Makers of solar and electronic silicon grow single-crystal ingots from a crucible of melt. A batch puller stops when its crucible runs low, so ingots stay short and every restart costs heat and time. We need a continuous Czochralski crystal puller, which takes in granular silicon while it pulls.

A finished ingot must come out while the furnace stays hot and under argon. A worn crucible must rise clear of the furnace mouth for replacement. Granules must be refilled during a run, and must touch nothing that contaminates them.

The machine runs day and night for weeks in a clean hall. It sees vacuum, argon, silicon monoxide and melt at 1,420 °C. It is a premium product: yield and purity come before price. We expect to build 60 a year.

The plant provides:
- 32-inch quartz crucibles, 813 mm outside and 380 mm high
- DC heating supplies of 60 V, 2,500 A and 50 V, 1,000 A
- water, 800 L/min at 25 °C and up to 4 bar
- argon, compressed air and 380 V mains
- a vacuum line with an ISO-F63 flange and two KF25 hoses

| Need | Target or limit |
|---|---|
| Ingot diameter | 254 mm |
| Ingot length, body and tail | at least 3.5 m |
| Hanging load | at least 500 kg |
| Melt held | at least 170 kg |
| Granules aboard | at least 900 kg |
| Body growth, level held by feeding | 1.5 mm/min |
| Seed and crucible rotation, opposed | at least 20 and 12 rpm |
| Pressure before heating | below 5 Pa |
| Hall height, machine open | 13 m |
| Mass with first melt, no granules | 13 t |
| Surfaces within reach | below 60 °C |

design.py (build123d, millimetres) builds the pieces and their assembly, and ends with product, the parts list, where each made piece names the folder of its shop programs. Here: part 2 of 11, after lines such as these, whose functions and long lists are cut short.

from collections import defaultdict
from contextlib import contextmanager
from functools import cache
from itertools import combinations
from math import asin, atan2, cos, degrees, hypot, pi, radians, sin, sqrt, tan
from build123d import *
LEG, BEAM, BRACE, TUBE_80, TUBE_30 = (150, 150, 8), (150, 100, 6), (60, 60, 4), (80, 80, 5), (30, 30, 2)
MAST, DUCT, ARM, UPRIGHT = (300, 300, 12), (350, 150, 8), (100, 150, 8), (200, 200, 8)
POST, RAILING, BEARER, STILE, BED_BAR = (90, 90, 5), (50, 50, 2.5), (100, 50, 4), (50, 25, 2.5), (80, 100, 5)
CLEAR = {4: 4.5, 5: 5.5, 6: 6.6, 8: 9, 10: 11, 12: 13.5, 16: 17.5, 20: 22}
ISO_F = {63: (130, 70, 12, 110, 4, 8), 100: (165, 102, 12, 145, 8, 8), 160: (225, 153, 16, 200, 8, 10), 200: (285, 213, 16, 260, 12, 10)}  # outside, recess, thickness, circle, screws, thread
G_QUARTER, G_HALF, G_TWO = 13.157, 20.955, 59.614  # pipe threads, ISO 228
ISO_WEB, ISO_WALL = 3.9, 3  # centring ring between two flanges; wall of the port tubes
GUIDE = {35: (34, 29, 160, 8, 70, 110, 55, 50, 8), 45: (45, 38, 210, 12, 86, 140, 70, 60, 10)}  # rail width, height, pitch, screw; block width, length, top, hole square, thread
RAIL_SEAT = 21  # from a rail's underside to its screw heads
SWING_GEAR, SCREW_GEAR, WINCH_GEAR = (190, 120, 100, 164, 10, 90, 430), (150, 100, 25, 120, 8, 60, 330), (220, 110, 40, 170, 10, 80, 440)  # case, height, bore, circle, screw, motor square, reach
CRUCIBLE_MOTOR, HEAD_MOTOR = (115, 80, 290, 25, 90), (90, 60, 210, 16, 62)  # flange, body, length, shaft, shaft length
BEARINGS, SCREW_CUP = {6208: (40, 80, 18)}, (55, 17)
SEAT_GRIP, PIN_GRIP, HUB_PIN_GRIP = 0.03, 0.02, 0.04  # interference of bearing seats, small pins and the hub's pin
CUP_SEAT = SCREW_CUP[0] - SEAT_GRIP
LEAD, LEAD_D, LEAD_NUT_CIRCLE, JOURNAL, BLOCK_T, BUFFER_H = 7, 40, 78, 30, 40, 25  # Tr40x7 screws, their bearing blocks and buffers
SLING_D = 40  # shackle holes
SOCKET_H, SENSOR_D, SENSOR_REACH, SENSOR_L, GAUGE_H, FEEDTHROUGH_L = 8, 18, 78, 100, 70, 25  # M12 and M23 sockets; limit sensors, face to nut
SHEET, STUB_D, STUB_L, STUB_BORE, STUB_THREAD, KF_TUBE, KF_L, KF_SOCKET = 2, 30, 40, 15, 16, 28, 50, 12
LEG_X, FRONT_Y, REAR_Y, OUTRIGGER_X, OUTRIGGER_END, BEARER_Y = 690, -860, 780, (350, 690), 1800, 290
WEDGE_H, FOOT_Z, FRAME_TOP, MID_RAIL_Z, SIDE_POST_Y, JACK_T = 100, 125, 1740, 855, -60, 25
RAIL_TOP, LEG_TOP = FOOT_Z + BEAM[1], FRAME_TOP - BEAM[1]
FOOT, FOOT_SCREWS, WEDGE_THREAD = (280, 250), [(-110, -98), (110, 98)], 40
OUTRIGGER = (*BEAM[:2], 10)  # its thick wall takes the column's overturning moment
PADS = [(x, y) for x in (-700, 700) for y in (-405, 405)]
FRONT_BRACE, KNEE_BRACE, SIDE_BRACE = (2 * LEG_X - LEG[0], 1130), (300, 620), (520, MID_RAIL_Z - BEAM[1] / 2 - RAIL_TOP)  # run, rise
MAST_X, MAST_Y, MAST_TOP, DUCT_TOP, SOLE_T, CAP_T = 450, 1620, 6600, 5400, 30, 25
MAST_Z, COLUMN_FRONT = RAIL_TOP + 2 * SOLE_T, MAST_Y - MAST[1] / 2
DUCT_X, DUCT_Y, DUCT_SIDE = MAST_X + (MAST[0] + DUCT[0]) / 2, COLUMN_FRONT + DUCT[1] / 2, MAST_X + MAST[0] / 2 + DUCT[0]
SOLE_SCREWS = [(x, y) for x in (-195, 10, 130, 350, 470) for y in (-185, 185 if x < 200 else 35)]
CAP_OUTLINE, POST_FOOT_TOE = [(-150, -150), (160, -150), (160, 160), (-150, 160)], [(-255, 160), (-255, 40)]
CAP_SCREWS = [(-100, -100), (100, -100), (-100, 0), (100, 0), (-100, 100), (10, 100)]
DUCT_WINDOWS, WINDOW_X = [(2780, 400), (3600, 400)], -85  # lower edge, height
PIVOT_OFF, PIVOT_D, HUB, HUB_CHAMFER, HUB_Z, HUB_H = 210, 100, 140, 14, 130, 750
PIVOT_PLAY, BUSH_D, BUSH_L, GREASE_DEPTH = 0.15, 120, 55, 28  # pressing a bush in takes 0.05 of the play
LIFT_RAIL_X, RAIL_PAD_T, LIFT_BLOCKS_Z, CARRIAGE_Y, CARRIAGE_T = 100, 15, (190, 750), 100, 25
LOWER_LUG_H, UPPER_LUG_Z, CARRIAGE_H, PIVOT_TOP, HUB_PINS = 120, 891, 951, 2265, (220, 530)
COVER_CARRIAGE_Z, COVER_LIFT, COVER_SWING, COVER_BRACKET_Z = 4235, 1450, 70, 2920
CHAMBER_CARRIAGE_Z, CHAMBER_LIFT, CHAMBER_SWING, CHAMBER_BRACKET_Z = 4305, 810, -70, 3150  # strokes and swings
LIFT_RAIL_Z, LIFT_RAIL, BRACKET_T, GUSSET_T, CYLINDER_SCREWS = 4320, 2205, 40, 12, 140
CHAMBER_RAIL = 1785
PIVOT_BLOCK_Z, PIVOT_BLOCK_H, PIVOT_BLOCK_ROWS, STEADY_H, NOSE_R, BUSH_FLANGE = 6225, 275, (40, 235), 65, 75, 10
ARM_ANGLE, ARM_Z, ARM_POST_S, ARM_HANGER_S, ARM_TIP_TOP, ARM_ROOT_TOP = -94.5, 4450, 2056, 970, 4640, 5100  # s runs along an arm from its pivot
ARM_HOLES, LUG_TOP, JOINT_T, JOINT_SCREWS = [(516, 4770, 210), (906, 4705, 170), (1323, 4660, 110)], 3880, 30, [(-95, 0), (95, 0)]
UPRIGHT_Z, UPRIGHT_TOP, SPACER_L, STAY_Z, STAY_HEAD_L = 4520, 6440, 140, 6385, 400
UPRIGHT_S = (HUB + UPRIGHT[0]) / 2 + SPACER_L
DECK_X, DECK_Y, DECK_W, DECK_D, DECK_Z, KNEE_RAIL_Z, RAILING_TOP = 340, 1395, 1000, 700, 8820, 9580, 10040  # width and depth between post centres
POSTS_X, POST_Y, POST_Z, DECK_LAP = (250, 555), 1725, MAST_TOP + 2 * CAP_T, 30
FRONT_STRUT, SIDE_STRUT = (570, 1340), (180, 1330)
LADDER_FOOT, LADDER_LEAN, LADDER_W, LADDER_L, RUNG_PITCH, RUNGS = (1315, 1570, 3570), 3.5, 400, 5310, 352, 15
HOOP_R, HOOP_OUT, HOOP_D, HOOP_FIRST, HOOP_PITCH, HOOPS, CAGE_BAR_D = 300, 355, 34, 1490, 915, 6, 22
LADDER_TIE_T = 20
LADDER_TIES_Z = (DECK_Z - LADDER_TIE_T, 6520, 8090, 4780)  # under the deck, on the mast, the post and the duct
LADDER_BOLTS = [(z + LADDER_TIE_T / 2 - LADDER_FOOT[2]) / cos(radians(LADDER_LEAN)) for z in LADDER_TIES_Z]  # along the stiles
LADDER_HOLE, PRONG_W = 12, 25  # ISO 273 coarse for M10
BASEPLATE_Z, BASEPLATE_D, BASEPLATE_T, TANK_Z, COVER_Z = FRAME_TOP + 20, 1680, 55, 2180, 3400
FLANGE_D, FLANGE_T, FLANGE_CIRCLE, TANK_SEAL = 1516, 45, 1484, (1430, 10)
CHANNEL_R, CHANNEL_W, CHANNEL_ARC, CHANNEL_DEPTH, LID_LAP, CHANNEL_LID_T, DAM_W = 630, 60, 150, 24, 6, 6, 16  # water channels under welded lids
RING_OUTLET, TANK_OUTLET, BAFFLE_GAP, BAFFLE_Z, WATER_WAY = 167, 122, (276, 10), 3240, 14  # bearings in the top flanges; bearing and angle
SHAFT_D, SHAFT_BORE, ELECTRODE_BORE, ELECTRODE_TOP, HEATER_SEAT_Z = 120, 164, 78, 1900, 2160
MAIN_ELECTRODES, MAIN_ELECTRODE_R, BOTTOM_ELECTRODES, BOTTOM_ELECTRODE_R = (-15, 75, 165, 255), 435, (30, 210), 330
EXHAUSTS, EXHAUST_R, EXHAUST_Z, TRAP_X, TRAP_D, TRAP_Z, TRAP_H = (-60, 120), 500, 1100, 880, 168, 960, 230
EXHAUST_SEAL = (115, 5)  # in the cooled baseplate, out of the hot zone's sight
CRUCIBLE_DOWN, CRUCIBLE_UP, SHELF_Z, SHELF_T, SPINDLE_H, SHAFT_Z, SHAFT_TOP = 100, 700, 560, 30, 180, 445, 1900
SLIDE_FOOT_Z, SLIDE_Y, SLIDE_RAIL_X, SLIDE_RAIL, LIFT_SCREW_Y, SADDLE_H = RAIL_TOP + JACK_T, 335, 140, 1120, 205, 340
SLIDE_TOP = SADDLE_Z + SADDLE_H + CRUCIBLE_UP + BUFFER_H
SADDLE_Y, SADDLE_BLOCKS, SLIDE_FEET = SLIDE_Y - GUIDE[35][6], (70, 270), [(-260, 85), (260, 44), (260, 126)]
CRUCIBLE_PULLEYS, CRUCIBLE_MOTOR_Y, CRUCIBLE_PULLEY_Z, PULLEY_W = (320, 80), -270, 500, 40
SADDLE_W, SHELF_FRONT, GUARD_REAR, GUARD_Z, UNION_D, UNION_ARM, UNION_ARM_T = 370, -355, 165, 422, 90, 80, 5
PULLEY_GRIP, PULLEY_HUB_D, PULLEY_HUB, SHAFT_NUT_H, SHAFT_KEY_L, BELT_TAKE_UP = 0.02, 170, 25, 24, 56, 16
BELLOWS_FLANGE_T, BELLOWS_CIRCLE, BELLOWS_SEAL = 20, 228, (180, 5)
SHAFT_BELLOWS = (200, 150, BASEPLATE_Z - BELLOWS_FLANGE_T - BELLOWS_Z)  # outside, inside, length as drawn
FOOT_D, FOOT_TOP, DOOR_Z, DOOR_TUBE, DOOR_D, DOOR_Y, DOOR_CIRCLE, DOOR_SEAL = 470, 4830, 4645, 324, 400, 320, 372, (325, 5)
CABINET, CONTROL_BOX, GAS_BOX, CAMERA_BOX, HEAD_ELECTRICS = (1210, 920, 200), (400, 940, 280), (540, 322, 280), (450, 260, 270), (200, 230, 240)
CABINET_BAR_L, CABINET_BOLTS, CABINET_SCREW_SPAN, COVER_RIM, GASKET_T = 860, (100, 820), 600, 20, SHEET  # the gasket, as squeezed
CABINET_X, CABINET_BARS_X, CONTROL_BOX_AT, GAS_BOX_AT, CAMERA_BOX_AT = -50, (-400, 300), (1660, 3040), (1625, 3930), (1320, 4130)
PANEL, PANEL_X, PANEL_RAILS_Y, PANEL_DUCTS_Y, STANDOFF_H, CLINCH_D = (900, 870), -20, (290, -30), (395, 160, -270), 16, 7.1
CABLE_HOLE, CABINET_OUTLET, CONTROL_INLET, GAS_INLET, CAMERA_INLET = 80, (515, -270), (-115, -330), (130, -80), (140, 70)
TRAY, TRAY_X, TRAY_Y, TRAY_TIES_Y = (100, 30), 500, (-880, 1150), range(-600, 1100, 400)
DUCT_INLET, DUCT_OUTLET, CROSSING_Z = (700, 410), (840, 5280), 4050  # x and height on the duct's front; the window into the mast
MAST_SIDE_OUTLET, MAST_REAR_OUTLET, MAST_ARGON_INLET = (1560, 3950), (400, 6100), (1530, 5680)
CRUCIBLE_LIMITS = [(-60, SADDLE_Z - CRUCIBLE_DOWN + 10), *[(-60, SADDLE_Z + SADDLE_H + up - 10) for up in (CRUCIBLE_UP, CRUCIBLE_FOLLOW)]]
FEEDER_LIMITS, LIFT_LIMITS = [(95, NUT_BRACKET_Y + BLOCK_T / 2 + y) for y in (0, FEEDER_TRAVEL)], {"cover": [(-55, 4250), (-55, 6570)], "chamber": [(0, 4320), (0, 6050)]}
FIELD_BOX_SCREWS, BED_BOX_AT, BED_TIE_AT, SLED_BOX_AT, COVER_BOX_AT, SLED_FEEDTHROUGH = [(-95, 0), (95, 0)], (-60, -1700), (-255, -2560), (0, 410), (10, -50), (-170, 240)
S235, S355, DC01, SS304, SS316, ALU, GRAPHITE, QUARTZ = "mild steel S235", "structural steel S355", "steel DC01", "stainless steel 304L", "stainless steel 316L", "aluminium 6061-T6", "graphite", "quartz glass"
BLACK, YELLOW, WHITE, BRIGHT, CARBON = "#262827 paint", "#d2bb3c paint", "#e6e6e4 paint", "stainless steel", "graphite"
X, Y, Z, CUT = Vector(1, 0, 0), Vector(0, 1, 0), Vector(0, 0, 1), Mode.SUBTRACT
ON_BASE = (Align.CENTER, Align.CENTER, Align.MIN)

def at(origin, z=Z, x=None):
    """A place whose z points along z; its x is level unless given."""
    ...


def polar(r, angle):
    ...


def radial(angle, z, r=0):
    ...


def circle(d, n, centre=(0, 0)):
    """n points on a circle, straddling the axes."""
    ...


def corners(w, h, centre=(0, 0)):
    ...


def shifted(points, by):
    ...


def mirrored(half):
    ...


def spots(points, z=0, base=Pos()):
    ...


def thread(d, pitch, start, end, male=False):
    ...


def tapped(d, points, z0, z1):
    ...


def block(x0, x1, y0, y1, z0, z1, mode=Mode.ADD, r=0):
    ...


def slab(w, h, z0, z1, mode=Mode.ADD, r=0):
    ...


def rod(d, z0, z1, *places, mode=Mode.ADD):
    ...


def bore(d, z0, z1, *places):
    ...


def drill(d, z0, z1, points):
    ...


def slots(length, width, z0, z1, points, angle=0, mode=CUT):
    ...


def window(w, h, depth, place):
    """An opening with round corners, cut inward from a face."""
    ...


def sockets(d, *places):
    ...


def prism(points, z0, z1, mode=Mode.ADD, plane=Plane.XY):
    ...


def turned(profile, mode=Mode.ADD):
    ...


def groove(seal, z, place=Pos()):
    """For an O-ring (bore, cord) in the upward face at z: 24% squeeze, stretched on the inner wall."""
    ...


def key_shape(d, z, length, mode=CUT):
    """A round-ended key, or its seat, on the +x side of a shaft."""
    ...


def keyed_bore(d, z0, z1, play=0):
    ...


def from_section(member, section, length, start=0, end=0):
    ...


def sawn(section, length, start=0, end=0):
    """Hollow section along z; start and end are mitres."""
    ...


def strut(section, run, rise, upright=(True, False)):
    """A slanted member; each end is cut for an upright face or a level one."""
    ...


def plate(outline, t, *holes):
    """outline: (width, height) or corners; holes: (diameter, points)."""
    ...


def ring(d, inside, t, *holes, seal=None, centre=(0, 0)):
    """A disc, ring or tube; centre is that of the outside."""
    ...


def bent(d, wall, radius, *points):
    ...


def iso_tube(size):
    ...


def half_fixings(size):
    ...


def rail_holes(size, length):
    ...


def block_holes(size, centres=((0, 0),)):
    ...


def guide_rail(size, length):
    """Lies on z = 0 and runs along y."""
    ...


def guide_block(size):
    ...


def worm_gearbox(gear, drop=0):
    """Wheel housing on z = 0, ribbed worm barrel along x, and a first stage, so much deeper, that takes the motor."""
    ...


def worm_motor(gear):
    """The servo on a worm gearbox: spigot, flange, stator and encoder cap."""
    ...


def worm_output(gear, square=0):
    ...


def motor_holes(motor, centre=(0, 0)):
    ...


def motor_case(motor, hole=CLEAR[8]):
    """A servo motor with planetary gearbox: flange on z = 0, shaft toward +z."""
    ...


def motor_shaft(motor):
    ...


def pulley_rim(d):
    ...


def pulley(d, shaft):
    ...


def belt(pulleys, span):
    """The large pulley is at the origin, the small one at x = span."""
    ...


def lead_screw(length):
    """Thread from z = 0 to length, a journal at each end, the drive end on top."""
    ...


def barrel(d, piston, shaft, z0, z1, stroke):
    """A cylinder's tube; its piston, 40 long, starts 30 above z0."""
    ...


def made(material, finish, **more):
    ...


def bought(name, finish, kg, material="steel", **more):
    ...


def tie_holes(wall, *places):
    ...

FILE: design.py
@made(S235, BLACK)
def make_foot_plate():
    return plate(FOOT, FOOT_Z - WEDGE_H, (CLEAR[20], FOOT_SCREWS))


@made(S235, BLACK)
def make_base_leg():
    return sawn(LEG, LEG_TOP - FOOT_Z)


@made(S235, BLACK)
def make_top_cross_beam():
    return sawn(BEAM, 2 * LEG_X, -45, 45)


@made(S235, BLACK)
def make_top_side_beam():
    return sawn(BEAM, REAR_Y - FRONT_Y, -45, 45)


@made(S235, BLACK)
def make_cross_rail():
    return sawn(BEAM, 2 * LEG_X - LEG[0])


@made(S235, BLACK)
def make_side_rail():
    return sawn(BEAM, REAR_Y - FRONT_Y - LEG[0])


@made(S355, BLACK)
def make_outrigger():
    return sawn(OUTRIGGER, OUTRIGGER_END - REAR_Y - LEG[0] / 2)


@made(S235, BLACK)
def make_front_brace():
    return strut(TUBE_80, *FRONT_BRACE, (True, True))


@made(S235, BLACK)
def make_knee_brace():
    return strut(TUBE_80, *KNEE_BRACE)


@made(S235, BLACK)
def make_side_brace():
    return strut(BRACE, *SIDE_BRACE, (False, False))


PAD_H = BASEPLATE_Z - FRAME_TOP


@made(S235, BLACK)
def make_baseplate_pad():
    """It also caps the cover arm's post and the stay's head."""
    return plate(ARM[:2], PAD_H, (16, [(0, 0)]))


SOLE = [(-225, -215), (520, -215), (520, 65), (300, 215), (-225, 215)]


@made(S235, BLACK)
def make_sole_plate():
    return plate(SOLE, SOLE_T, (20, SOLE_SCREWS))


@made(S235, BLACK)
def make_cabinet_bar():
    return plate((80, CABINET_BAR_L), 25, (8, [(0, z - CABINET_BAR_L / 2) for z in CABINET_BOLTS]))


@made(DC01, BLACK)
def make_cable_tray():
    a, h, t = TRAY[0] / 2, TRAY[1], SHEET
    with BuildPart() as p:
        prism(mirrored([(a, 0, 2 * t), (a, h), (a - t, h), (a - t, t, t)]), -TRAY_Y[1], -TRAY_Y[0], plane=Plane.XZ)
        slots(24, 8, 0, t, [(x, y) for x in (-25, 25) for y in TRAY_TIES_Y], 90)
    return p.part


# ======== Column

@made(S355, BLACK)
def make_column_foot():
    return plate(SOLE, SOLE_T, (CLEAR[20], SOLE_SCREWS), (100, [(DUCT_X - MAST_X + 80, DUCT_Y - MAST_Y)]))


CROSSING = (110, 300)
HAND_HOLE, HAND_HOLES = (110, 220), [(-55, 4440), (-55, 6440)]  # in the mast's back, for the plugs of the limit sensors
MAST_TIES = {z: at((MAST_X + 50, MAST_Y + MAST[1] / 2, z), Y) for z in (4400, 4900, 5400, 5850, 6200)} | {z: at((MAST_X - MAST[0] / 2, MAST_Y, z), -X) for z in (1300, 1950, 2600)}
DUCT_TIES = {z: at((718, COLUMN_FRONT, z), -Y) for z in (2100, 2550)} | {5350: at((760, COLUMN_FRONT, 5350), -Y, Z)}


@made(S355, BLACK)
def make_mast():
    a, wall = MAST[0] / 2, MAST[2]
    tube = sawn(MAST, MAST_TOP - MAST_Z)
    with BuildPart() as p:
        add(tube)
        window(*CROSSING, wall, at((a, DUCT_Y - MAST_Y, CROSSING_Z - MAST_Z), X))
        for x, z in HAND_HOLES:
            window(*HAND_HOLE, wall, at((x, a, z - MAST_Z), Y))
        bore(CABLE_HOLE, -wall, 0, at((-a, MAST_SIDE_OUTLET[0] - MAST_Y, MAST_SIDE_OUTLET[1] - MAST_Z), -X), at((MAST_REAR_OUTLET[0] - MAST_X, a, MAST_REAR_OUTLET[1] - MAST_Z), Y),
             at((a, MAST_ARGON_INLET[0] - MAST_Y, MAST_ARGON_INLET[1] - MAST_Z), X))
        bore(SENSOR_D, -wall, 0, *[at(way * a + Z * (z - MAST_Z), way) * Pos(x, 0) for lift, way in (("cover", -Y), ("chamber", -X)) for x, z in LIFT_LIMITS[lift]])
        tie_holes(wall, *[Pos(-MAST_X, -MAST_Y, -MAST_Z) * q for q in MAST_TIES.values()])
    return from_section(p.part, *tube.saw_list)


@made(S355, BLACK)
def make_mast_cap():
    return plate(CAP_OUTLINE, CAP_T, (16, CAP_SCREWS))


# What is screwed on the duct's front: x from its middle, height
BEACON_AT, REGULATOR_AT, ACCUMULATOR_AT, OIL_BLOCK_AT, PIPE_BAR_AT = (-50, 3530), (125, 2370), (90, 560), (-120, 560), (-50, 4860)
PAIR = [(-30, 0), (30, 0)]
CONTROL_PLACE, GAS_PLACE, DUCT_FRONT = at((DUCT_SIDE, *CONTROL_BOX_AT), X), at((DUCT_SIDE, *GAS_BOX_AT), X, -Z), at((DUCT_X, COLUMN_FRONT, 0), -Y)
CONTROL_FIXINGS, GAS_FIXINGS, FLOW_FIXINGS = corners(80, 800, (CONTROL_INLET[0], 0)), corners(440, 80, (0, GAS_INLET[1])), [(-40, GAS_INLET[1] + y) for y, _ in PAIR]
DUCT_OPENINGS = [(140, h, WINDOW_X, z + h / 2) for z, h in DUCT_WINDOWS] + [(120, 190, DUCT_INLET[0] - DUCT_X, DUCT_INLET[1])]


@made(S355, BLACK)
def make_service_duct():
    own, wall = Pos(-DUCT_X, -DUCT_Y, -MAST_Z), DUCT[2]
    front = own * DUCT_FRONT
    tube = sawn(DUCT, DUCT_TOP - MAST_Z)
    with BuildPart() as p:
        add(tube)
        for w, h, x, z in DUCT_OPENINGS:
            window(w, h, wall, front * Pos(x, z))
        window(*CROSSING, wall, at((-DUCT[0] / 2, 0, CROSSING_Z - MAST_Z), -X))
        bore(CABLE_HOLE, -wall, 0, front * Pos(DUCT_OUTLET[0] - DUCT_X, DUCT_OUTLET[1]), own * CONTROL_PLACE * Pos(*CONTROL_INLET), own * GAS_PLACE * Pos(*GAS_INLET))
        bore(22, -wall, 0, *spots([BEACON_AT, OIL_BLOCK_AT], 0, front))  # their cables come from behind
        for z, h in DUCT_WINDOWS:
            bore(8, -wall, 0, *spots([(WINDOW_X, z - 15), (WINDOW_X, z + h + 15)], 0, front))
        for spot in (BEACON_AT, REGULATOR_AT, ACCUMULATOR_AT, OIL_BLOCK_AT, PIPE_BAR_AT):
            bore(8, -wall, 0, *spots(PAIR, 0, front * Pos(*spot)))
        bore(8, -wall, 0, *spots(CONTROL_FIXINGS, 0, own * CONTROL_PLACE), *spots(GAS_FIXINGS + FLOW_FIXINGS, 0, own * GAS_PLACE))
        tie_holes(wall, *[own * q for q in DUCT_TIES.values()])
    return from_section(p.part, *tube.saw_list)


@made(S235, BLACK)
def make_duct_cap():
    """Half of the duct's wall stays free for a fillet weld."""
    a, b = ((side - DUCT[2]) / 2 for side in DUCT[:2])
    return plate(mirrored([(a, -b, DUCT[2]), (a, b, DUCT[2])]), 12, (8, PAIR))


@made(S355, BLACK)
def make_lift_rail_pad():
    return plate([(-30, 0), (30, 0), (30, LIFT_RAIL), (-30, LIFT_RAIL)], RAIL_PAD_T, (12, rail_holes(45, LIFT_RAIL) + [(0, PIVOT_BLOCK_Z + z - LIFT_RAIL_Z) for z in PIVOT_BLOCK_ROWS]))


@made(S355, BLACK)
def make_cylinder_bracket():
    return plate([(-100, -95, 20), (100, -95, 20), (100, PIVOT_OFF), (-100, PIVOT_OFF)], BRACKET_T, (136, [(0, 0)]), (16, corners(CYLINDER_SCREWS, CYLINDER_SCREWS)))


@made(S355, BLACK)
def make_gusset():
    """Under the cylinders' brackets, and on the crucible's saddle."""
    return plate([(0, 0), (330, 0), (330, 15), (15, 160), (0, 160)], GUSSET_T)


# ======== Lifts: in a lift's own frame the pivot is z and the mast lies toward +y

LIFT_GUIDE = "profile rail 45, black chromed, holes at 210, with two carriages"
BLOCK_THREADS = {size: tapped(g[8], block_holes(size), g[6], g[6] - 18) for size, g in GUIDE.items()}
LIFT_BLOCKS = [(x, z) for x in (-LIFT_RAIL_X, LIFT_RAIL_X) for z in LIFT_BLOCKS_Z]


@bought(LIFT_GUIDE, "blackened steel", 23)
def make_lift_rail():
    return guide_rail(45, LIFT_RAIL)


@bought(LIFT_GUIDE, "blackened steel", 18.5)
def make_chamber_rail():
    return guide_rail(45, CHAMBER_RAIL)


@bought(LIFT_GUIDE, "blackened steel", 2.8, threads=BLOCK_THREADS[45])
def make_lift_rail_block():
    return guide_block(45)


@made(S355, BLACK)
def make_carriage_plate():
    return plate([(-150, 0), (150, 0), (150, CARRIAGE_H), (-150, CARRIAGE_H)], CARRIAGE_T, (CLEAR[10], block_holes(45, LIFT_BLOCKS)), (SLING_D, [(0, UPPER_LUG_Z - 60)]))


LUG = [(-100, -100, 60), (100, -100, 60), (100, CARRIAGE_Y), (-100, CARRIAGE_Y)]  # both lugs are bored in line after welding


def grease_way(z, front=LUG[0][1]):
    bore(8, -10, 0, at((0, front, z), -Y))
    bore(5, front, 0, at((0, 0, z), Y))


@made(S355, BLACK)
def make_lower_lug():
    with BuildPart() as p:
        prism(LUG, 0, LOWER_LUG_H)
        bore(BUSH_D, LOWER_LUG_H - BUSH_L - 5, LOWER_LUG_H)
        bore(42, 0, LOWER_LUG_H)  # M42 x 2 for the cylinder's rod
        grease_way(LOWER_LUG_H - GREASE_DEPTH)
    return p.part


@made(S355, BLACK)
def make_upper_lug():
    with BuildPart() as p:
        add(plate(LUG, CARRIAGE_H - UPPER_LUG_Z, (BUSH_D, [(0, 0)]), (10, circle(SWING_GEAR[3], 4))))
        grease_way(GREASE_DEPTH)
    return p.part


BUSH_OUTSIDE = [(BUSH_D / 2 - 1, -BUSH_L), (BUSH_D / 2 + 0.03, 3 - BUSH_L), (BUSH_D / 2 + 0.03, 0), (70, 0), (70, BUSH_FLANGE)]
BUSH_INSIDE = [(PIVOT_D / 2 + 1, BUSH_FLANGE), (PIVOT_D / 2, BUSH_FLANGE - 1), (PIVOT_D / 2, 1 - BUSH_L), (PIVOT_D / 2 + 1, -BUSH_L)]


@made("bronze CuSn12", "bronze")
def make_pivot_bush():
    with BuildPart() as p:
        turned(BUSH_OUTSIDE + BUSH_INSIDE)
        bore(PIVOT_D + 3, -GREASE_DEPTH - 3, 3 - GREASE_DEPTH)  # grease groove
        bore(5, 0, BUSH_D, radial(-90, -GREASE_DEPTH), radial(90, -GREASE_DEPTH))
    return p.part


@made(S355, BLACK)
def make_arm_hub():
    with BuildPart() as p:
        slab(HUB, HUB, 0, HUB_H)
        chamfer(p.edges().filter_by(Axis.Z), HUB_CHAMFER)
        bore(PIVOT_D, 0, HUB_H)
        bore(20, -HUB, HUB, *[at((0, 0, z), Y) for z in HUB_PINS])
    return p.part


PIVOT_Z, PIVOT_KEY_Z, PIVOT_KEY_L = LOWER_LUG_H - 52, CARRIAGE_H + SWING_GEAR[1] / 2, SHAFT_KEY_L


@made("steel C45", "chrome")
def make_pivot_shaft():
    top = PIVOT_TOP - PIVOT_Z
    with BuildPart() as p:
        rod(PIVOT_D - PIVOT_PLAY, 0, top)
        chamfer(p.edges().filter_by(GeomType.CIRCLE), 3)
        bore(20, top - 35, top)  # for an eye bolt
        bore(20, -HUB, HUB, *[at((0, 0, HUB_Z + z - PIVOT_Z), Y) for z in HUB_PINS])
        key_shape(PIVOT_D, PIVOT_KEY_Z - PIVOT_Z, PIVOT_KEY_L)
    return p.part


NOSE, PAD_FACE = [(30, -NOSE_R - 5), (NOSE_R, -35)], PIVOT_OFF - RAIL_PAD_T
PIVOT_BLOCK_SCREWS = [(x, z) for x in (-LIFT_RAIL_X, LIFT_RAIL_X) for z in PIVOT_BLOCK_ROWS]
SPINE_Y, STEADY_Z = CARRIAGE_Y + CARRIAGE_T + TUBE_80[1] / 2, PIVOT_TOP - STEADY_H - 2 * BUSH_FLANGE
STEADY_SEAT, STEADY_SINK_D = 40, 33


@made(ALU, "aluminium")
def make_upper_pivot_block():
    """Screwed to the rail pads above the rails. The pull chamber's shaft slides and turns in it."""
    foot, back = LIFT_RAIL_X + 30, PAD_FACE - RAIL_SEAT
    with BuildPart() as p:
        prism(mirrored([*NOSE, (NOSE_R, back, 10), (foot, back), (foot, PAD_FACE)]), 0, PIVOT_BLOCK_H)
        bore(PIVOT_D + 10, 0, PIVOT_BLOCK_H)
        for z in (0, PIVOT_BLOCK_H - STEADY_H):
            bore(BUSH_D, z, z + STEADY_H)
        bore(CLEAR[12], 0, RAIL_SEAT, *spots(PIVOT_BLOCK_SCREWS, 0, at((0, PAD_FACE, 0), -Y)))
        for z in (GREASE_DEPTH, PIVOT_BLOCK_H - GREASE_DEPTH):
            grease_way(z, NOSE[0][1])
    return p.part


@made(ALU, "aluminium")
def make_steady_block():
    """Holds the head of the cover's shaft on the carriage's spine."""
    a = TUBE_80[0] / 2
    with BuildPart() as p:
        prism(mirrored([*NOSE, (NOSE_R, 35), (a, SPINE_Y - a, 20), (a, SPINE_Y + a)]), 0, STEADY_H)
        bore(BUSH_D, 0, STEADY_H)
        drill(CLEAR[20], 0, STEADY_H, [(0, SPINE_Y)])
        drill(STEADY_SINK_D, STEADY_SEAT, STEADY_H, [(0, SPINE_Y)])
        grease_way(STEADY_H - GREASE_DEPTH, NOSE[0][1])
    return p.part


@bought("hardened oversize dowel pin 20 x 140", "steel", 0.35)
def make_hub_pin():
    return ring(20 + HUB_PIN_GRIP, 0, HUB)


SWING_DRIVE = "servo worm gear motor 400 W 230 V, two-stage gearbox 3000:1, 900 N m, bore 100"
SWING_STAGE_DROP, MOTOR_GUARD_X, MOTOR_GUARD_W, MOTOR_GUARD_RIM = 70, (100, 445), 124, 22


@bought(SWING_DRIVE, BLACK, 18.5, "cast iron")
def make_swing_drive_case():
    return worm_gearbox(SWING_GEAR, SWING_STAGE_DROP)


@bought(SWING_DRIVE, "aluminium", 3.8, "aluminium and steel")
def make_swing_drive_motor():
    """With its canopy, which keeps hoses and drips off."""
    (d, h, *_, square, reach), a, t = SWING_GEAR, MOTOR_GUARD_W / 2, SHEET
    roof = Pos(0, square / 4 - d / 2, h - 1)
    with BuildPart() as p:
        add(worm_motor(SWING_GEAR))
        rod(16, -20, -t, *spots([(reach - 130, 0), (reach - 30, 0)], 0, roof))
        prism(mirrored([(a, 0, 2 * t), (a, -MOTOR_GUARD_RIM), (a - t, -MOTOR_GUARD_RIM), (a - t, -t, t)]), *MOTOR_GUARD_X, plane=Plane(roof.position, Y, X))
    return p.part


@bought(SWING_DRIVE, "steel", 6)
def make_swing_drive_output():
    return worm_output(SWING_GEAR)


COVER_CYLINDER, CHAMBER_CYLINDER = "hydraulic cylinder 110/100 x 1450, front flange, long rod, flow fuse, 160 bar", "hydraulic cylinder 80/56 x 810, rear flange, flow fuse, 160 bar"
COVER_ROD, CHAMBER_ROD, COVER_BARREL, CHAMBER_BARREL = COVER_CARRIAGE_Z - COVER_BRACKET_Z, CHAMBER_CARRIAGE_Z - CHAMBER_BRACKET_Z, 1560, 1100
COVER_OIL_PORT, CHAMBER_OIL_PORT = radial(0, 15 - COVER_BARREL, 66.5), radial(180, 15, 90)  # the weight lowers both lifts


@bought(COVER_CYLINDER, BLACK, 75)
def make_cover_cylinder():
    with BuildPart() as p:
        slab(180, 180, 0, 30, r=15)
        rod(30, 0, 85, radial(0, 50))  # breather
        barrel(133, 110, 100, -COVER_BARREL, 70, COVER_LIFT)
        bore(G_HALF, -STUB_THREAD, 0, COVER_OIL_PORT)  # G1/2
        drill(CLEAR[16], 0, 30, corners(CYLINDER_SCREWS, CYLINDER_SCREWS))
    return p.part


@bought(COVER_CYLINDER, "chrome", 120, threads=[thread(42, 2, (0, 0, COVER_ROD), (0, 0, COVER_ROD + 50), True)])
def make_cover_cylinder_rod():
    with BuildPart() as p:
        rod(110, 30 - COVER_BARREL, 70 - COVER_BARREL)
        rod(100, 70 - COVER_BARREL, COVER_ROD)
        rod(42, COVER_ROD, COVER_ROD + 50)
    return p.part


@bought(CHAMBER_CYLINDER, "#b4b6b6 paint", 36)
def make_chamber_cylinder():
    with BuildPart() as p:
        slab(180, 180, 0, 30, r=15)
        slab(115, 115, CHAMBER_BARREL - 80, CHAMBER_BARREL - 20, r=8)
        rod(14, 30, CHAMBER_BARREL - 80, *spots(corners(88, 88)))  # tie rods
        barrel(95, 80, 56, 0, CHAMBER_BARREL, CHAMBER_LIFT)
        sockets(12, CHAMBER_OIL_PORT)
        drill(CLEAR[16], 0, 30, corners(CYLINDER_SCREWS, CYLINDER_SCREWS))
    return p.part


@bought(CHAMBER_CYLINDER, "chrome", 24, threads=[thread(42, 2, (0, 0, CHAMBER_ROD), (0, 0, CHAMBER_ROD + 50), True)])
def make_chamber_cylinder_rod():
    with BuildPart() as p:
        rod(80, 30, 70)
        rod(56, 70, CHAMBER_ROD)
        rod(42, CHAMBER_ROD, CHAMBER_ROD + 50)
    return p.part


CHORD_L, CHORD_TOP, HANGER_Z = ARM_POST_S - ARM[1] / 2 - HUB / 2, ARM_Z + ARM[1] / 2, LUG_TOP + 2 * JOINT_T
HANGER_L = ARM_Z - ARM[1] / 2 - HANGER_Z


@made(S355, BLACK)
def make_arm_chord():
    return sawn(ARM, CHORD_L)


@made(S355, BLACK)
def make_arm_web():
    return plate([(0, 0), (CHORD_L, 0), (CHORD_L, ARM_TIP_TOP - CHORD_TOP), (0, ARM_ROOT_TOP - CHORD_TOP)], 20, *[(d, [(s - HUB / 2, z - CHORD_TOP)]) for s, z, d in ARM_HOLES])


@made(S355, BLACK)
def make_arm_post():
    return sawn(ARM, ARM_TIP_TOP - PAD_H / 2 - HANGER_Z)


@made(S355, BLACK)
def make_arm_hanger():
    return sawn(TUBE_80, HANGER_L)


@made(S355, BLACK)
def make_arm_foot():
    return plate((230, 100), JOINT_T, (CLEAR[20], JOINT_SCREWS))


CAMERA_FOOT = Pos(150, -80, 10) * Rot(0, 0, 90)
CAMERA_FIXINGS = half_fixings(CAMERA_BOX) + [tuple(q.position)[:2] for q in spots(PAIR, 0, CAMERA_FOOT)]


@made(S235, BLACK)
def make_camera_bracket():
    """It is the back of the camera box."""
    a, b = CAMERA_BOX[0] / 2, CAMERA_BOX[1] / 2
    return plate(mirrored([(a, -b), (a, b), (170, b), (60, 370)]), 10, (8, CAMERA_FIXINGS), (50, [CAMERA_INLET]), (5, shifted(FIELD_BOX_SCREWS, COVER_BOX_AT)))


@made(S355, BLACK)
def make_beam_spacer():
    return sawn(ARM, SPACER_L)


FLOW_BLOCK_Z, DISTRIBUTOR_PORTS = 6160, [at((x, 120, 42), Y) for x in (-62, 62)]
DISTRIBUTOR_L, DISTRIBUTOR_ARGON = 240, [Pos(-62, y, 64) for y in (-80, 80)]  # argon in, out
DISTRIBUTOR_FEEDS = [q * at((0, 0, -DISTRIBUTOR_L), -Z) for q in DISTRIBUTOR_PORTS]  # in the barrels' lower ends, where a spanner reaches the nuts
BEAM_WINDOW, BEAM_WINDOW_Z = (120, 200), 5750  # the hoses come out under the distributor
BEAM_TIES = [at((UPRIGHT_S, -UPRIGHT[1] / 2, z), -Y) for z in (5000, 5500, 6180)]


@made(S355, BLACK)
def make_chamber_beam():
    tube = sawn(UPRIGHT, UPRIGHT_TOP - UPRIGHT_Z)
    with BuildPart() as p:
        add(tube)
        bore(8, -UPRIGHT[2], 0, *spots(PAIR, 0, at((0, UPRIGHT[1] / 2, FLOW_BLOCK_Z - UPRIGHT_Z), Y)))
        window(*BEAM_WINDOW, UPRIGHT[2], at((0, UPRIGHT[1] / 2, BEAM_WINDOW_Z - UPRIGHT_Z), Y))
        bore(CLEAR[20], -UPRIGHT[2], 0, *spots(JOINT_SCREWS, 0, at((UPRIGHT[0] / 2, 0, DOOR_Z - UPRIGHT_Z), X, Z)))  # room for the tips of the pad's screws
        tie_holes(UPRIGHT[2], *[Pos(-UPRIGHT_S, 0, -UPRIGHT_Z) * q for q in BEAM_TIES])
    return from_section(p.part, *tube.saw_list)


@made(S235, BLACK)
def make_beam_cap():
    return plate(UPRIGHT[:2], 12, (8, [(0, -75), (0, 75)]), (50, [(0, 0)]))


# ======== Platform and ladder

@made(S355, BLACK)
def make_post_foot():
    return plate(CAP_OUTLINE[:3] + POST_FOOT_TOE, CAP_T, (CLEAR[16], CAP_SCREWS))


@made(S355, BLACK)
def make_platform_post():
    return sawn(POST, DECK_Z - POST_Z)


@made(S235, BLACK)
def make_front_strut():
    return strut(POST, *FRONT_STRUT)


@made(S235, BLACK)
def make_side_strut():
    return strut(RAILING, *SIDE_STRUT)


@made(S235, YELLOW)
def make_railing_post():
    return sawn(RAILING, RAILING_TOP - DECK_Z - 2 * RAILING[0])


@made(S235, YELLOW)
def make_deck_bearer():
    return sawn(BEARER, DECK_D - RAILING[0])


@made(S235, YELLOW)
def make_long_platform_rail():
    return sawn(RAILING, DECK_W, -45, 45)


@made(S235, YELLOW)
def make_short_platform_rail():
    return sawn(RAILING, DECK_D, -45, 45)


@made(S235, YELLOW)
def make_long_knee_rail():
    return sawn(TUBE_30, DECK_W / 2 - RAILING[0])


@made(S235, YELLOW)
def make_short_knee_rail():
    return sawn(TUBE_30, DECK_D / 2 - RAILING[0])


@made(S235, YELLOW)
def make_deck():
    """Floor with toe boards folded up on three sides; at the ladder it laps onto the rail, between the posts."""
    a, b, t, toe = (DECK_W - RAILING[0]) / 2, (DECK_D - RAILING[0]) / 2, 3, 70
    with BuildPart() as p:
        prism([(-b, toe), (-b, 0, 2 * t), (b, 0, 2 * t), (b, toe), (b - t, toe), (b - t, t, t), (t - b, t, t), (t - b, toe)], 2 * t - a, a, plane=Plane.YZ)
        prism([(-a, toe), (-a, 0, 2 * t), (0, 0), (0, t), (t - a, t, t), (t - a, toe)], 2 * t - b, b - 2 * t, plane=Plane.XZ)
        block(a, a + DECK_LAP, 15 - b, b - 15, 0, t)
    return p.part


@made(S235, BLACK)
def make_ladder_stile():
    tube = sawn(STILE, LADDER_L)
    with BuildPart() as p:
        add(tube)
        bore(LADDER_HOLE, -STILE[1], STILE[1], *[at((0, 0, s), Y) for s in LADDER_BOLTS])
    return from_section(p.part, *tube.saw_list)


@made(S235, BLACK)
def make_rung():
    return ring(28, 23, LADDER_W - STILE[1])


CAGE_BARS = [(HOOP_OUT - 20, -HOOP_R), (HOOP_OUT + HOOP_R, 0), (HOOP_OUT - 20, HOOP_R)]


def hoop(x, y):
    """A bow whose legs turn in and end at x, on both sides at y."""
    with BuildPart() as p:
        with BuildLine() as path:
            for side in (-1, 1):
                leg = [(x, side * y), (x, side * HOOP_R), (HOOP_OUT, side * HOOP_R)]
                FilletPolyline(*leg, radius=1.5 * HOOP_D)
            CenterArc((HOOP_OUT, 0), HOOP_R, -90, 180)
        with BuildSketch(Plane(leg[0], z_dir=Vector(leg[1]) - Vector(leg[0]))):
            Circle(HOOP_D / 2)
            Circle(HOOP_D / 2 - 2.5, mode=CUT)
        sweep(path=path.wire())
        drill(CAGE_BAR_D, -HOOP_D, HOOP_D, CAGE_BARS)
    return p.part


def ladder_x(z):
    return LADDER_FOOT[0] - (z - LADDER_FOOT[2]) * tan(radians(LADDER_LEAN))


DECK_SIDE = DECK_X + (DECK_W + RAILING[0]) / 2
TOP_HOOP_S = HOOP_FIRST + (HOOPS - 1) * HOOP_PITCH
TOP_HOOP_Z = LADDER_FOOT[2] + TOP_HOOP_S * cos(radians(LADDER_LEAN))


@made(S235, BLACK)
def make_cage_hoop():
    return hoop(0, (LADDER_W + STILE[1]) / 2)


@made(S235, BLACK)
def make_top_hoop():
    return hoop(DECK_SIDE - RAILING[0] / 2 - ladder_x(TOP_HOOP_Z), LADDER_W / 2)


@made(S235, BLACK)
def make_cage_bar():
    return ring(CAGE_BAR_D, CAGE_BAR_D - 4, (HOOPS - 1) * HOOP_PITCH + HOOP_D)


def ladder_fork():
    a, back = (LADDER_W + STILE[1]) / 2, MAST_X + MAST[0] / 2 - ladder_x(LADDER_TIES_Z[1])
    y0, y1 = COLUMN_FRONT + DUCT[1] - LADDER_FOOT[1], POST_Y - POST[1] / 2 - LADDER_FOOT[1]
    return [(back, y0), (-85, y0), (-85, -a - PRONG_W), (25, -a - PRONG_W), (25, -a), (-45, -a), (-45, a), (25, a), (25, a + PRONG_W), (-85, a + PRONG_W), (-85, y1), (back, y1)]


@made(S235, BLACK)
def make_ladder_tie():
    """A flat fork, bolted to both stiles. Its welded stem butts on the mast, and laps under the deck, on the post and on the duct."""
    with BuildPart() as p:
        prism(ladder_fork(), 0, LADDER_TIE_T)
        bore(10, -LADDER_W, LADDER_W, at((-LADDER_TIE_T / 2 * tan(radians(LADDER_LEAN)), 0, LADDER_TIE_T / 2), Y))
    return p.part


# ======== Crucible drive

SEAL_SCREWS = circle(282, 4)
SLIDE_GUIDE, LEAD_SCREW = "profile rail 35, holes at 160, with two carriages", "lead screw Tr40x7, ends machined, with bronze flange nut"
SLIDE_BLOCKS = [(x, z) for x in (-SLIDE_RAIL_X, SLIDE_RAIL_X) for z in SADDLE_BLOCKS]
SLIDE_H, SLIDE_RAIL_Z, BUFFER_Y = SLIDE_TOP - SLIDE_FOOT_Z - BLOCK_T, 35, SADDLE_Y - CARRIAGE_T / 2 - LIFT_SCREW_Y
SLIDE_HEAD_SCREWS, SLIDE_HEAD_SUNK = [(x, SLIDE_Y + CARRIAGE_T / 2 - LIFT_SCREW_Y) for x in (-90, -30, 30, 90)], 13


@made(S355, BLACK)
def make_slide_foot():
    with BuildPart() as p:
        prism([(-60, -50), (60, -50), (295, 0), (295, 165), (-295, 165), (-295, 0)], 0, BLOCK_T)
        bore(46, 0, BLOCK_T)
        bore(CUP_SEAT, BLOCK_T - SCREW_CUP[1], BLOCK_T)
        drill(CLEAR[20], 0, BLOCK_T, SLIDE_FEET)
        drill(8, 0, BLOCK_T, [(0, BUFFER_Y)])
    return p.part


@made(S355, BLACK)
def make_slide_upright():
    with BuildPart() as p:
        block(-220, 220, 0, SLIDE_H, 0, CARRIAGE_T)
        drill(8, 0, CARRIAGE_T, [(x, SLIDE_RAIL_Z + z) for x in (-SLIDE_RAIL_X, SLIDE_RAIL_X) for _, z in rail_holes(35, SLIDE_RAIL)])
        drill(SENSOR_D, 0, CARRIAGE_T, shifted(CRUCIBLE_LIMITS, (0, -SLIDE_FOOT_Z - BLOCK_T)))
        drill(SLING_D, 0, CARRIAGE_T, [(0, SLIDE_H - 90)])
        bore(12, -36, 0, *[at((x, SLIDE_H, CARRIAGE_T / 2), Y) for x, _ in SLIDE_HEAD_SCREWS])
    return p.part


@made(S355, BLACK)
def make_slide_gusset():
    return plate([(0, 0), (130, 0), (40, SLIDE_H - 20), (0, SLIDE_H - 20)], 20)

@made(S355, BLACK)
def make_slide_head():
    with BuildPart() as p:
        prism([(-75, -60, 20), (75, -60, 20), (115, 110), (115, 155), (-115, 155), (-115, 110)], 0, BLOCK_T)
        bore(46, 0, BLOCK_T)
        bore(CUP_SEAT, 0, SCREW_CUP[1])
        drill(CLEAR[12], 0, BLOCK_T, SLIDE_HEAD_SCREWS)
        drill(20, BLOCK_T - SLIDE_HEAD_SUNK, BLOCK_T, SLIDE_HEAD_SCREWS)
        drill(8, 0, BLOCK_T, [(0, BUFFER_Y), *circle(SCREW_GEAR[3], 4)])
    return p.part


@bought(SLIDE_GUIDE, "steel", 7)
def make_slide_rail():
    return guide_rail(35, SLIDE_RAIL)


@bought(SLIDE_GUIDE, "steel", 1.5, threads=BLOCK_THREADS[35])
def make_slide_rail_block():
    return guide_block(35)


@bought(LEAD_SCREW, "steel", 10.5)
def make_lift_screw():
    return lead_screw(SLIDE_H)


@bought(LEAD_SCREW, "bronze", 1.6, "bronze CuSn12")
def make_lead_nut():
    with BuildPart() as p:
        rod(95, -15, 0)
        rod(60, 0, 60)
        rod(7, 0, 57, radial(0, -7.5))  # grease nipple
        bore(LEAD_D + 0.2, -15, 60)
        drill(CLEAR[8], -15, 0, circle(LEAD_NUT_CIRCLE, 4))
    return p.part


GUARD_SCREWS = [at((x, y, SHELF_T / 2), out) for x, y, out in ((-SADDLE_W / 2, 100, -X), (SADDLE_W / 2, 100, X), (0, SHELF_FRONT, -Y))]  # in the shelf's edges


@made(S355, BLACK)
def make_saddle_plate():
    return plate(mirrored([(SADDLE_W / 2, 0), (SADDLE_W / 2, SADDLE_H)]), CARRIAGE_T, (CLEAR[8], block_holes(35, SLIDE_BLOCKS)))


@made(S355, BLACK)
def make_saddle_shelf():
    with BuildPart() as p:
        prism(mirrored([(SADDLE_W / 2, SHELF_FRONT), (SADDLE_W / 2, SADDLE_Y - CARRIAGE_T)]), 0, SHELF_T)
        bore(8, -22, 0, *GUARD_SCREWS)
        for d, points in ((170, [(0, 0)]), (12, SEAL_SCREWS), (60.2, [(0, LIFT_SCREW_Y)]), (8, circle(LEAD_NUT_CIRCLE, 4, (0, LIFT_SCREW_Y)))):
            drill(d, 0, SHELF_T, points)
        for d, points in ((CRUCIBLE_MOTOR[1] + 2, [(0, CRUCIBLE_MOTOR_Y)]), (CLEAR[10], motor_holes(CRUCIBLE_MOTOR, (0, CRUCIBLE_MOTOR_Y)))):
            slots(d + BELT_TAKE_UP, d, 0, SHELF_T, points, 90)  # the motor slides to tension the belt
    return p.part


CRUCIBLE_SPINDLE = "magnetic-fluid hollow shaft feedthrough, bore 120, for a cooled shaft, 15 kN axial"


@bought(CRUCIBLE_SPINDLE, BRIGHT, 38, SS304, threads=tapped(8, circle(BELLOWS_CIRCLE, 6), SPINDLE_H, SPINDLE_H - 20))
def make_crucible_seal_case():
    with BuildPart() as p:
        rod(310, 0, 20)
        rod(250, 20, SPINDLE_H)
        bore(145.1, 0, SPINDLE_H)
        bore(170.1, 19.95, SPINDLE_H - 29.95)
        drill(CLEAR[12], 0, 20, SEAL_SCREWS)
        drill(8, SPINDLE_H - 20, SPINDLE_H, circle(BELLOWS_CIRCLE, 6))
    return p.part


@bought(CRUCIBLE_SPINDLE, BRIGHT, 13, SS304)
def make_crucible_seal_sleeve():
    with BuildPart() as p:
        rod(145, CRUCIBLE_PULLEY_Z + PULLEY_W - SHELF_Z - SHELF_T, SPINDLE_H - 10)
        rod(170, 20, SPINDLE_H - 30)
        bore(SHAFT_D, -SPINDLE_H, SPINDLE_H)
    return p.part


SHAFT_L, SHAFT_COLLAR = SHAFT_TOP - SHAFT_Z, SHELF_Z + SHELF_T + SPINDLE_H - 10 - SHAFT_Z


SHAFT_THREAD_L, SHAFT_KEY_Z = CRUCIBLE_PULLEY_Z - PULLEY_HUB - SHAFT_Z - 2, CRUCIBLE_PULLEY_Z + (PULLEY_W - PULLEY_HUB) / 2 + 2
SHAFT_WATER_WAY = (36, SHAFT_L + 56)  # it runs up inside the stud, which so stays too cool to burst the graphite pedestal
WATER_TUBE, WATER_TUBE_Z = (22, 19), 10  # outside, bore; the floor of its socket over the shaft's end
WATER_TUBE_L = SHAFT_WATER_WAY[1] - WATER_TUBE_Z - 3
SHAFT_PROFILE = [(58, 0), (60, 2), (60, SHAFT_THREAD_L), (58, SHAFT_THREAD_L), (58, SHAFT_THREAD_L + 5), (59.98, SHAFT_THREAD_L + 7), (59.98, SHAFT_COLLAR), (68, SHAFT_COLLAR), (68, SHAFT_COLLAR + 15),
                 (SHAFT_D / 2, SHAFT_COLLAR + 15), (SHAFT_D / 2, SHAFT_L), (28, SHAFT_L), (28, SHAFT_L + 12), (32, SHAFT_L + 12), (32, SHAFT_L + 66), (28, SHAFT_L + 70)]


@made(SS316, BRIGHT, threads=[thread(64, 6, (0, 0, SHAFT_L), (0, 0, SHAFT_L + 70), True)])
def make_crucible_shaft():
    with BuildPart() as p:
        turned([(0, 0), *SHAFT_PROFILE, (0, SHAFT_L + 70)])
        bore(SHAFT_WATER_WAY[0], 0, SHAFT_WATER_WAY[1])  # water returns round the inner tube
        bore(48, 0, 42)  # M48 x 1.5 for the union
        key_shape(SHAFT_D, SHAFT_KEY_Z - SHAFT_Z, SHAFT_KEY_L)
    return p.part


@bought("slotted lock nut M120 x 2 with locking insert", "blackened steel", 1.3, threads=[thread(SHAFT_D, 2, (0, 0, 0), (0, 0, SHAFT_NUT_H))])
def make_shaft_nut():
    with BuildPart() as p:
        turned([(SHAFT_D / 2, 0), (69, 0), (77.5, 4), (77.5, SHAFT_NUT_H), (SHAFT_D / 2, SHAFT_NUT_H)])
        with PolarLocations(77.5, 4):
            Box(12, 14, SHAFT_NUT_H, align=ON_BASE, mode=CUT)
    return p.part


@made("copper", "copper")
def make_shaft_water_tube():
    """Stands in the union's socket, 20 deep. Its mitred tip lets the water out 3 under the end of the way, so it can't leave the socket."""
    with BuildPart() as p:
        add(ring(*WATER_TUBE, WATER_TUBE_L + 1))
        split(bisect_by=Plane((0, 0, WATER_TUBE_L - WATER_TUBE[0] / 2), z_dir=(-1, 0, 1)), keep=Keep.BOTTOM)
    return p.part


UNION, UNION_PORTS = "two-way rotary water union, rotor M48 x 1.5, ports G1/2", [radial(180, z, 70) for z in (-120, -70)]
UNION_ARM_Z = GUARD_Z + SHEET - STANDOFF_H


@bought(UNION, BLACK, 3, "brass CW617N")
def make_union_case():
    arm = UNION_ARM_Z - SHAFT_Z - UNION_ARM_T, UNION_ARM_Z - SHAFT_Z
    with BuildPart() as p:
        rod(UNION_D, -150, -20)
        rod(32, -70, 0, *UNION_PORTS)
        bore(STUB_BORE, -79, 0, *UNION_PORTS)
        bore(19, -120, -100)
        bore(G_HALF, -STUB_THREAD, 0, *UNION_PORTS)
        block(0, UNION_ARM + 10, -15, 15, *arm)  # torque arm
        drill(CLEAR[5], *arm, [(UNION_ARM, 0)])
        bore(50.1, -100.05, -20)
        bore(64.1, -100.05, -39.95)
    return p.part


@bought(UNION, BRIGHT, 1.5, SS304, threads=[thread(48, 1.5, (0, 0, 0), (0, 0, 30), True)])
def make_union_rotor():
    socket = WATER_TUBE[0] / 2 + 0.05
    with BuildPart() as p:
        turned([(9.5, -100), (32, -100), (32, -78), (13, -78), (13, -62), (32, -62), (32, -40), (25, -40), (25, -15), (32, -15), (32, 0), (24, 0), (24, 30),
                (socket + 1.5, 30), (socket, 27), (socket, WATER_TUBE_Z), (9.5, WATER_TUBE_Z)])
        drill(7, -62, 30, circle(34, 6))  # return
    return p.part


@made(DC01, BLACK)
def make_belt_guard():
    """Slides on from the front, round the union, and takes the union's torque arm."""
    t, r, a, front, h = SHEET, 2 * SHEET, SADDLE_W / 2 + SHEET, SHELF_FRONT - SHEET, SHELF_Z + SHELF_T - GUARD_Z
    slot = UNION_D / 2 + 2
    with BuildPart() as p:
        prism(mirrored([(a, 0, r), (a, h), (a - t, h), (a - t, t, t)]), -GUARD_REAR, -front - r, plane=Plane.XZ)
        prism([(0, t), (front + t, t, t), (front + t, h), (front, h), (front, 0, r), (0, 0)], r - a, a - r, plane=Plane.YZ)
        block(-slot, slot, -slot, GUARD_REAR, 0, t, CUT)
        drill(CLINCH_D, 0, t, [(UNION_ARM, 0)])
        bore(CLEAR[8], 0, t, *[Pos(0, 0, SHELF_Z - GUARD_Z) * q for q in GUARD_SCREWS])
    return p.part


@made(ALU, "aluminium")
def make_crucible_pulley():
    with BuildPart() as p:
        pulley_rim(CRUCIBLE_PULLEYS[0])
        rod(PULLEY_HUB_D, -PULLEY_HUB, 0)
        keyed_bore(SHAFT_D, -PULLEY_HUB, PULLEY_W)
    return p.part


@made("steel C45", "blackened steel")
def make_crucible_motor_pulley():
    return pulley(CRUCIBLE_PULLEYS[1], CRUCIBLE_MOTOR[3])


@bought("ribbed belt 8PK1230", "black rubber", 0.2, "rubber CR")
def make_crucible_belt():
    return belt(CRUCIBLE_PULLEYS, -CRUCIBLE_MOTOR_Y)


CRUCIBLE_DRIVE = "AC servo motor 750 W 230 V with brake and planetary gearbox 50:1, 105 N m"


@bought(CRUCIBLE_DRIVE, BLACK, 7.5, "aluminium and steel", threads=tapped(10, motor_holes(CRUCIBLE_MOTOR), 0, -10))
def make_crucible_motor_case():
    return motor_case(CRUCIBLE_MOTOR, 10)


@bought(CRUCIBLE_DRIVE, "steel", 0.9)
def make_crucible_motor_shaft():
    return motor_shaft(CRUCIBLE_MOTOR)


@made(SS316, BRIGHT)
def make_bellows_flange():
    return ring(250, 150, BELLOWS_FLANGE_T, (CLEAR[8], circle(BELLOWS_CIRCLE, 6)), seal=BELLOWS_SEAL)


@made(SS316, BRIGHT)
def make_shaft_bellows():
    return ring(*SHAFT_BELLOWS)


# ======== Baseplate, exhaust and tank

ELECTRODES = [polar(MAIN_ELECTRODE_R, a) for a in MAIN_ELECTRODES] + [polar(BOTTOM_ELECTRODE_R, a) for a in BOTTOM_ELECTRODES]
EXHAUST_PORTS, GAUGE_PORTS = [polar(EXHAUST_R, a) for a in EXHAUSTS], [polar(480, 30)]
ELECTRODE_SEAL, TANK_SCREWS = (84, 5), circle(FLANGE_CIRCLE, 8)
SHAFT_LOOP, EXHAUST_LOOP = (180, 240), (90, 130)  # the channel's radii round these ports
CHANNEL_INLET, CHANNEL_OUTLET = polar(CHANNEL_R, EXHAUSTS[1] + CHANNEL_ARC), radial(EXHAUSTS[0] + CHANNEL_ARC, 16, BASEPLATE_D / 2)
BOND_AT, BOND_LUG_T = (380, 400), 6  # the vessel's bonding lead
HOIST_HOLES = [radial(a, BASEPLATE_T / 2, BASEPLATE_D / 2) for a in (-48, 72, 192)]


def floor_channel(wider, depth, mode):
    """One way: along the rim, round the rear exhaust, round the shaft, round the front exhaust and along the other rim."""
    link = SHAFT_LOOP[1] - 10, EXHAUST_R - EXHAUST_LOOP[1] + 10
    with BuildSketch() as outline:
        for (inner, outer), centres in ((SHAFT_LOOP, [(0, 0)]), (EXHAUST_LOOP, EXHAUST_PORTS)):
            with Locations(*centres):
                Circle(outer + wider)
                Circle(inner - wider, mode=CUT)
        for angle in EXHAUSTS:
            with BuildLine(mode=Mode.PRIVATE):
                middle = CenterArc((0, 0), CHANNEL_R, angle, CHANNEL_ARC)
            SlotArc(middle, CHANNEL_W + 2 * wider)
            with Locations(polar(sum(link) / 2, angle)):
                Rectangle(link[1] - link[0], CHANNEL_W + 2 * wider, rotation=angle)
    extrude(outline.sketch, depth, dir=Z, mode=mode)


@made(SS304, WHITE, inside=BRIGHT)
def make_baseplate():
    with BuildPart() as p:
        rod(BASEPLATE_D, 0, BASEPLATE_T)
        floor_channel(0, CHANNEL_DEPTH, CUT)
        floor_channel(LID_LAP, CHANNEL_LID_T, CUT)
        bore(WATER_WAY, CHANNEL_R - BASEPLATE_D / 2, 0, CHANNEL_OUTLET)
        bore(G_HALF, -STUB_THREAD, 0, CHANNEL_OUTLET)  # G1/2
        bore(20, -35, 0, *HOIST_HOLES)  # for swivel hoist rings
        drill(12, 0, 32, [BOND_AT])
        bore(SHAFT_BORE, 0, BASEPLATE_T)
        groove(TANK_SEAL, BASEPLATE_T)
        for d, points in ((ELECTRODE_BORE, ELECTRODES), (ISO_F[100][1], EXHAUST_PORTS), (24, GAUGE_PORTS), (CLEAR[16], PADS)):
            drill(d, 0, BASEPLATE_T, points)
        drill(KF_TUBE, 0, KF_SOCKET, GAUGE_PORTS)
        for place in spots(ELECTRODES):
            groove(ELECTRODE_SEAL, BASEPLATE_T, place)
        for port in EXHAUST_PORTS:
            groove(EXHAUST_SEAL, 0, at((*port, 0), -Z))
        drill(16, BASEPLATE_T - 30, BASEPLATE_T, TANK_SCREWS)
        drill(8, 0, 28, circle(BELLOWS_CIRCLE, 6) + [q for c in EXHAUST_PORTS for q in circle(*ISO_F[100][3:5], c)])
    return p.part


@made(SS304, BRIGHT)
def make_channel_lid():
    with BuildPart() as p:
        floor_channel(LID_LAP, CHANNEL_LID_T, Mode.ADD)
        drill(STUB_D, 0, CHANNEL_LID_T, [CHANNEL_INLET])
    return p.part


EXHAUST_TOP, TRAP_Y = BASEPLATE_Z - ISO_F[100][2], EXHAUST_PORTS[1][1]
TRAP_IN, TRAP_END_T, TRAP_RELIEF, THROTTLE_Z, THROTTLE_T = 58, 8, (-20, 45), 790, 40
FORELINE_Z, FORELINE_SPAN, FORELINE_BEND, FORELINE_SEAM, FORELINE_STAY_Z, FORELINE_END_Z = 200, 365, 115, 135, 520, 620
FORELINE_PORTS = [at((x, 0, 0), (0, *polar(1, angle))) for x, angle in ((45, 125), (80, 215))]  # on the loop's low run, from its seam
HAND_PORT, HAND_PORT_SCREWS = (230, 153, 16), circle(212, 4)  # outside, bore, thickness: on the trap and on the pull chamber


def exhaust_pipe(port, *plan):
    drop = EXHAUST_Z - EXHAUST_TOP
    return bent(iso_tube(100), ISO_WALL, 220, (0, 0, 0), (0, 0, drop), *[(x - port[0], y - port[1], drop) for x, y in plan])
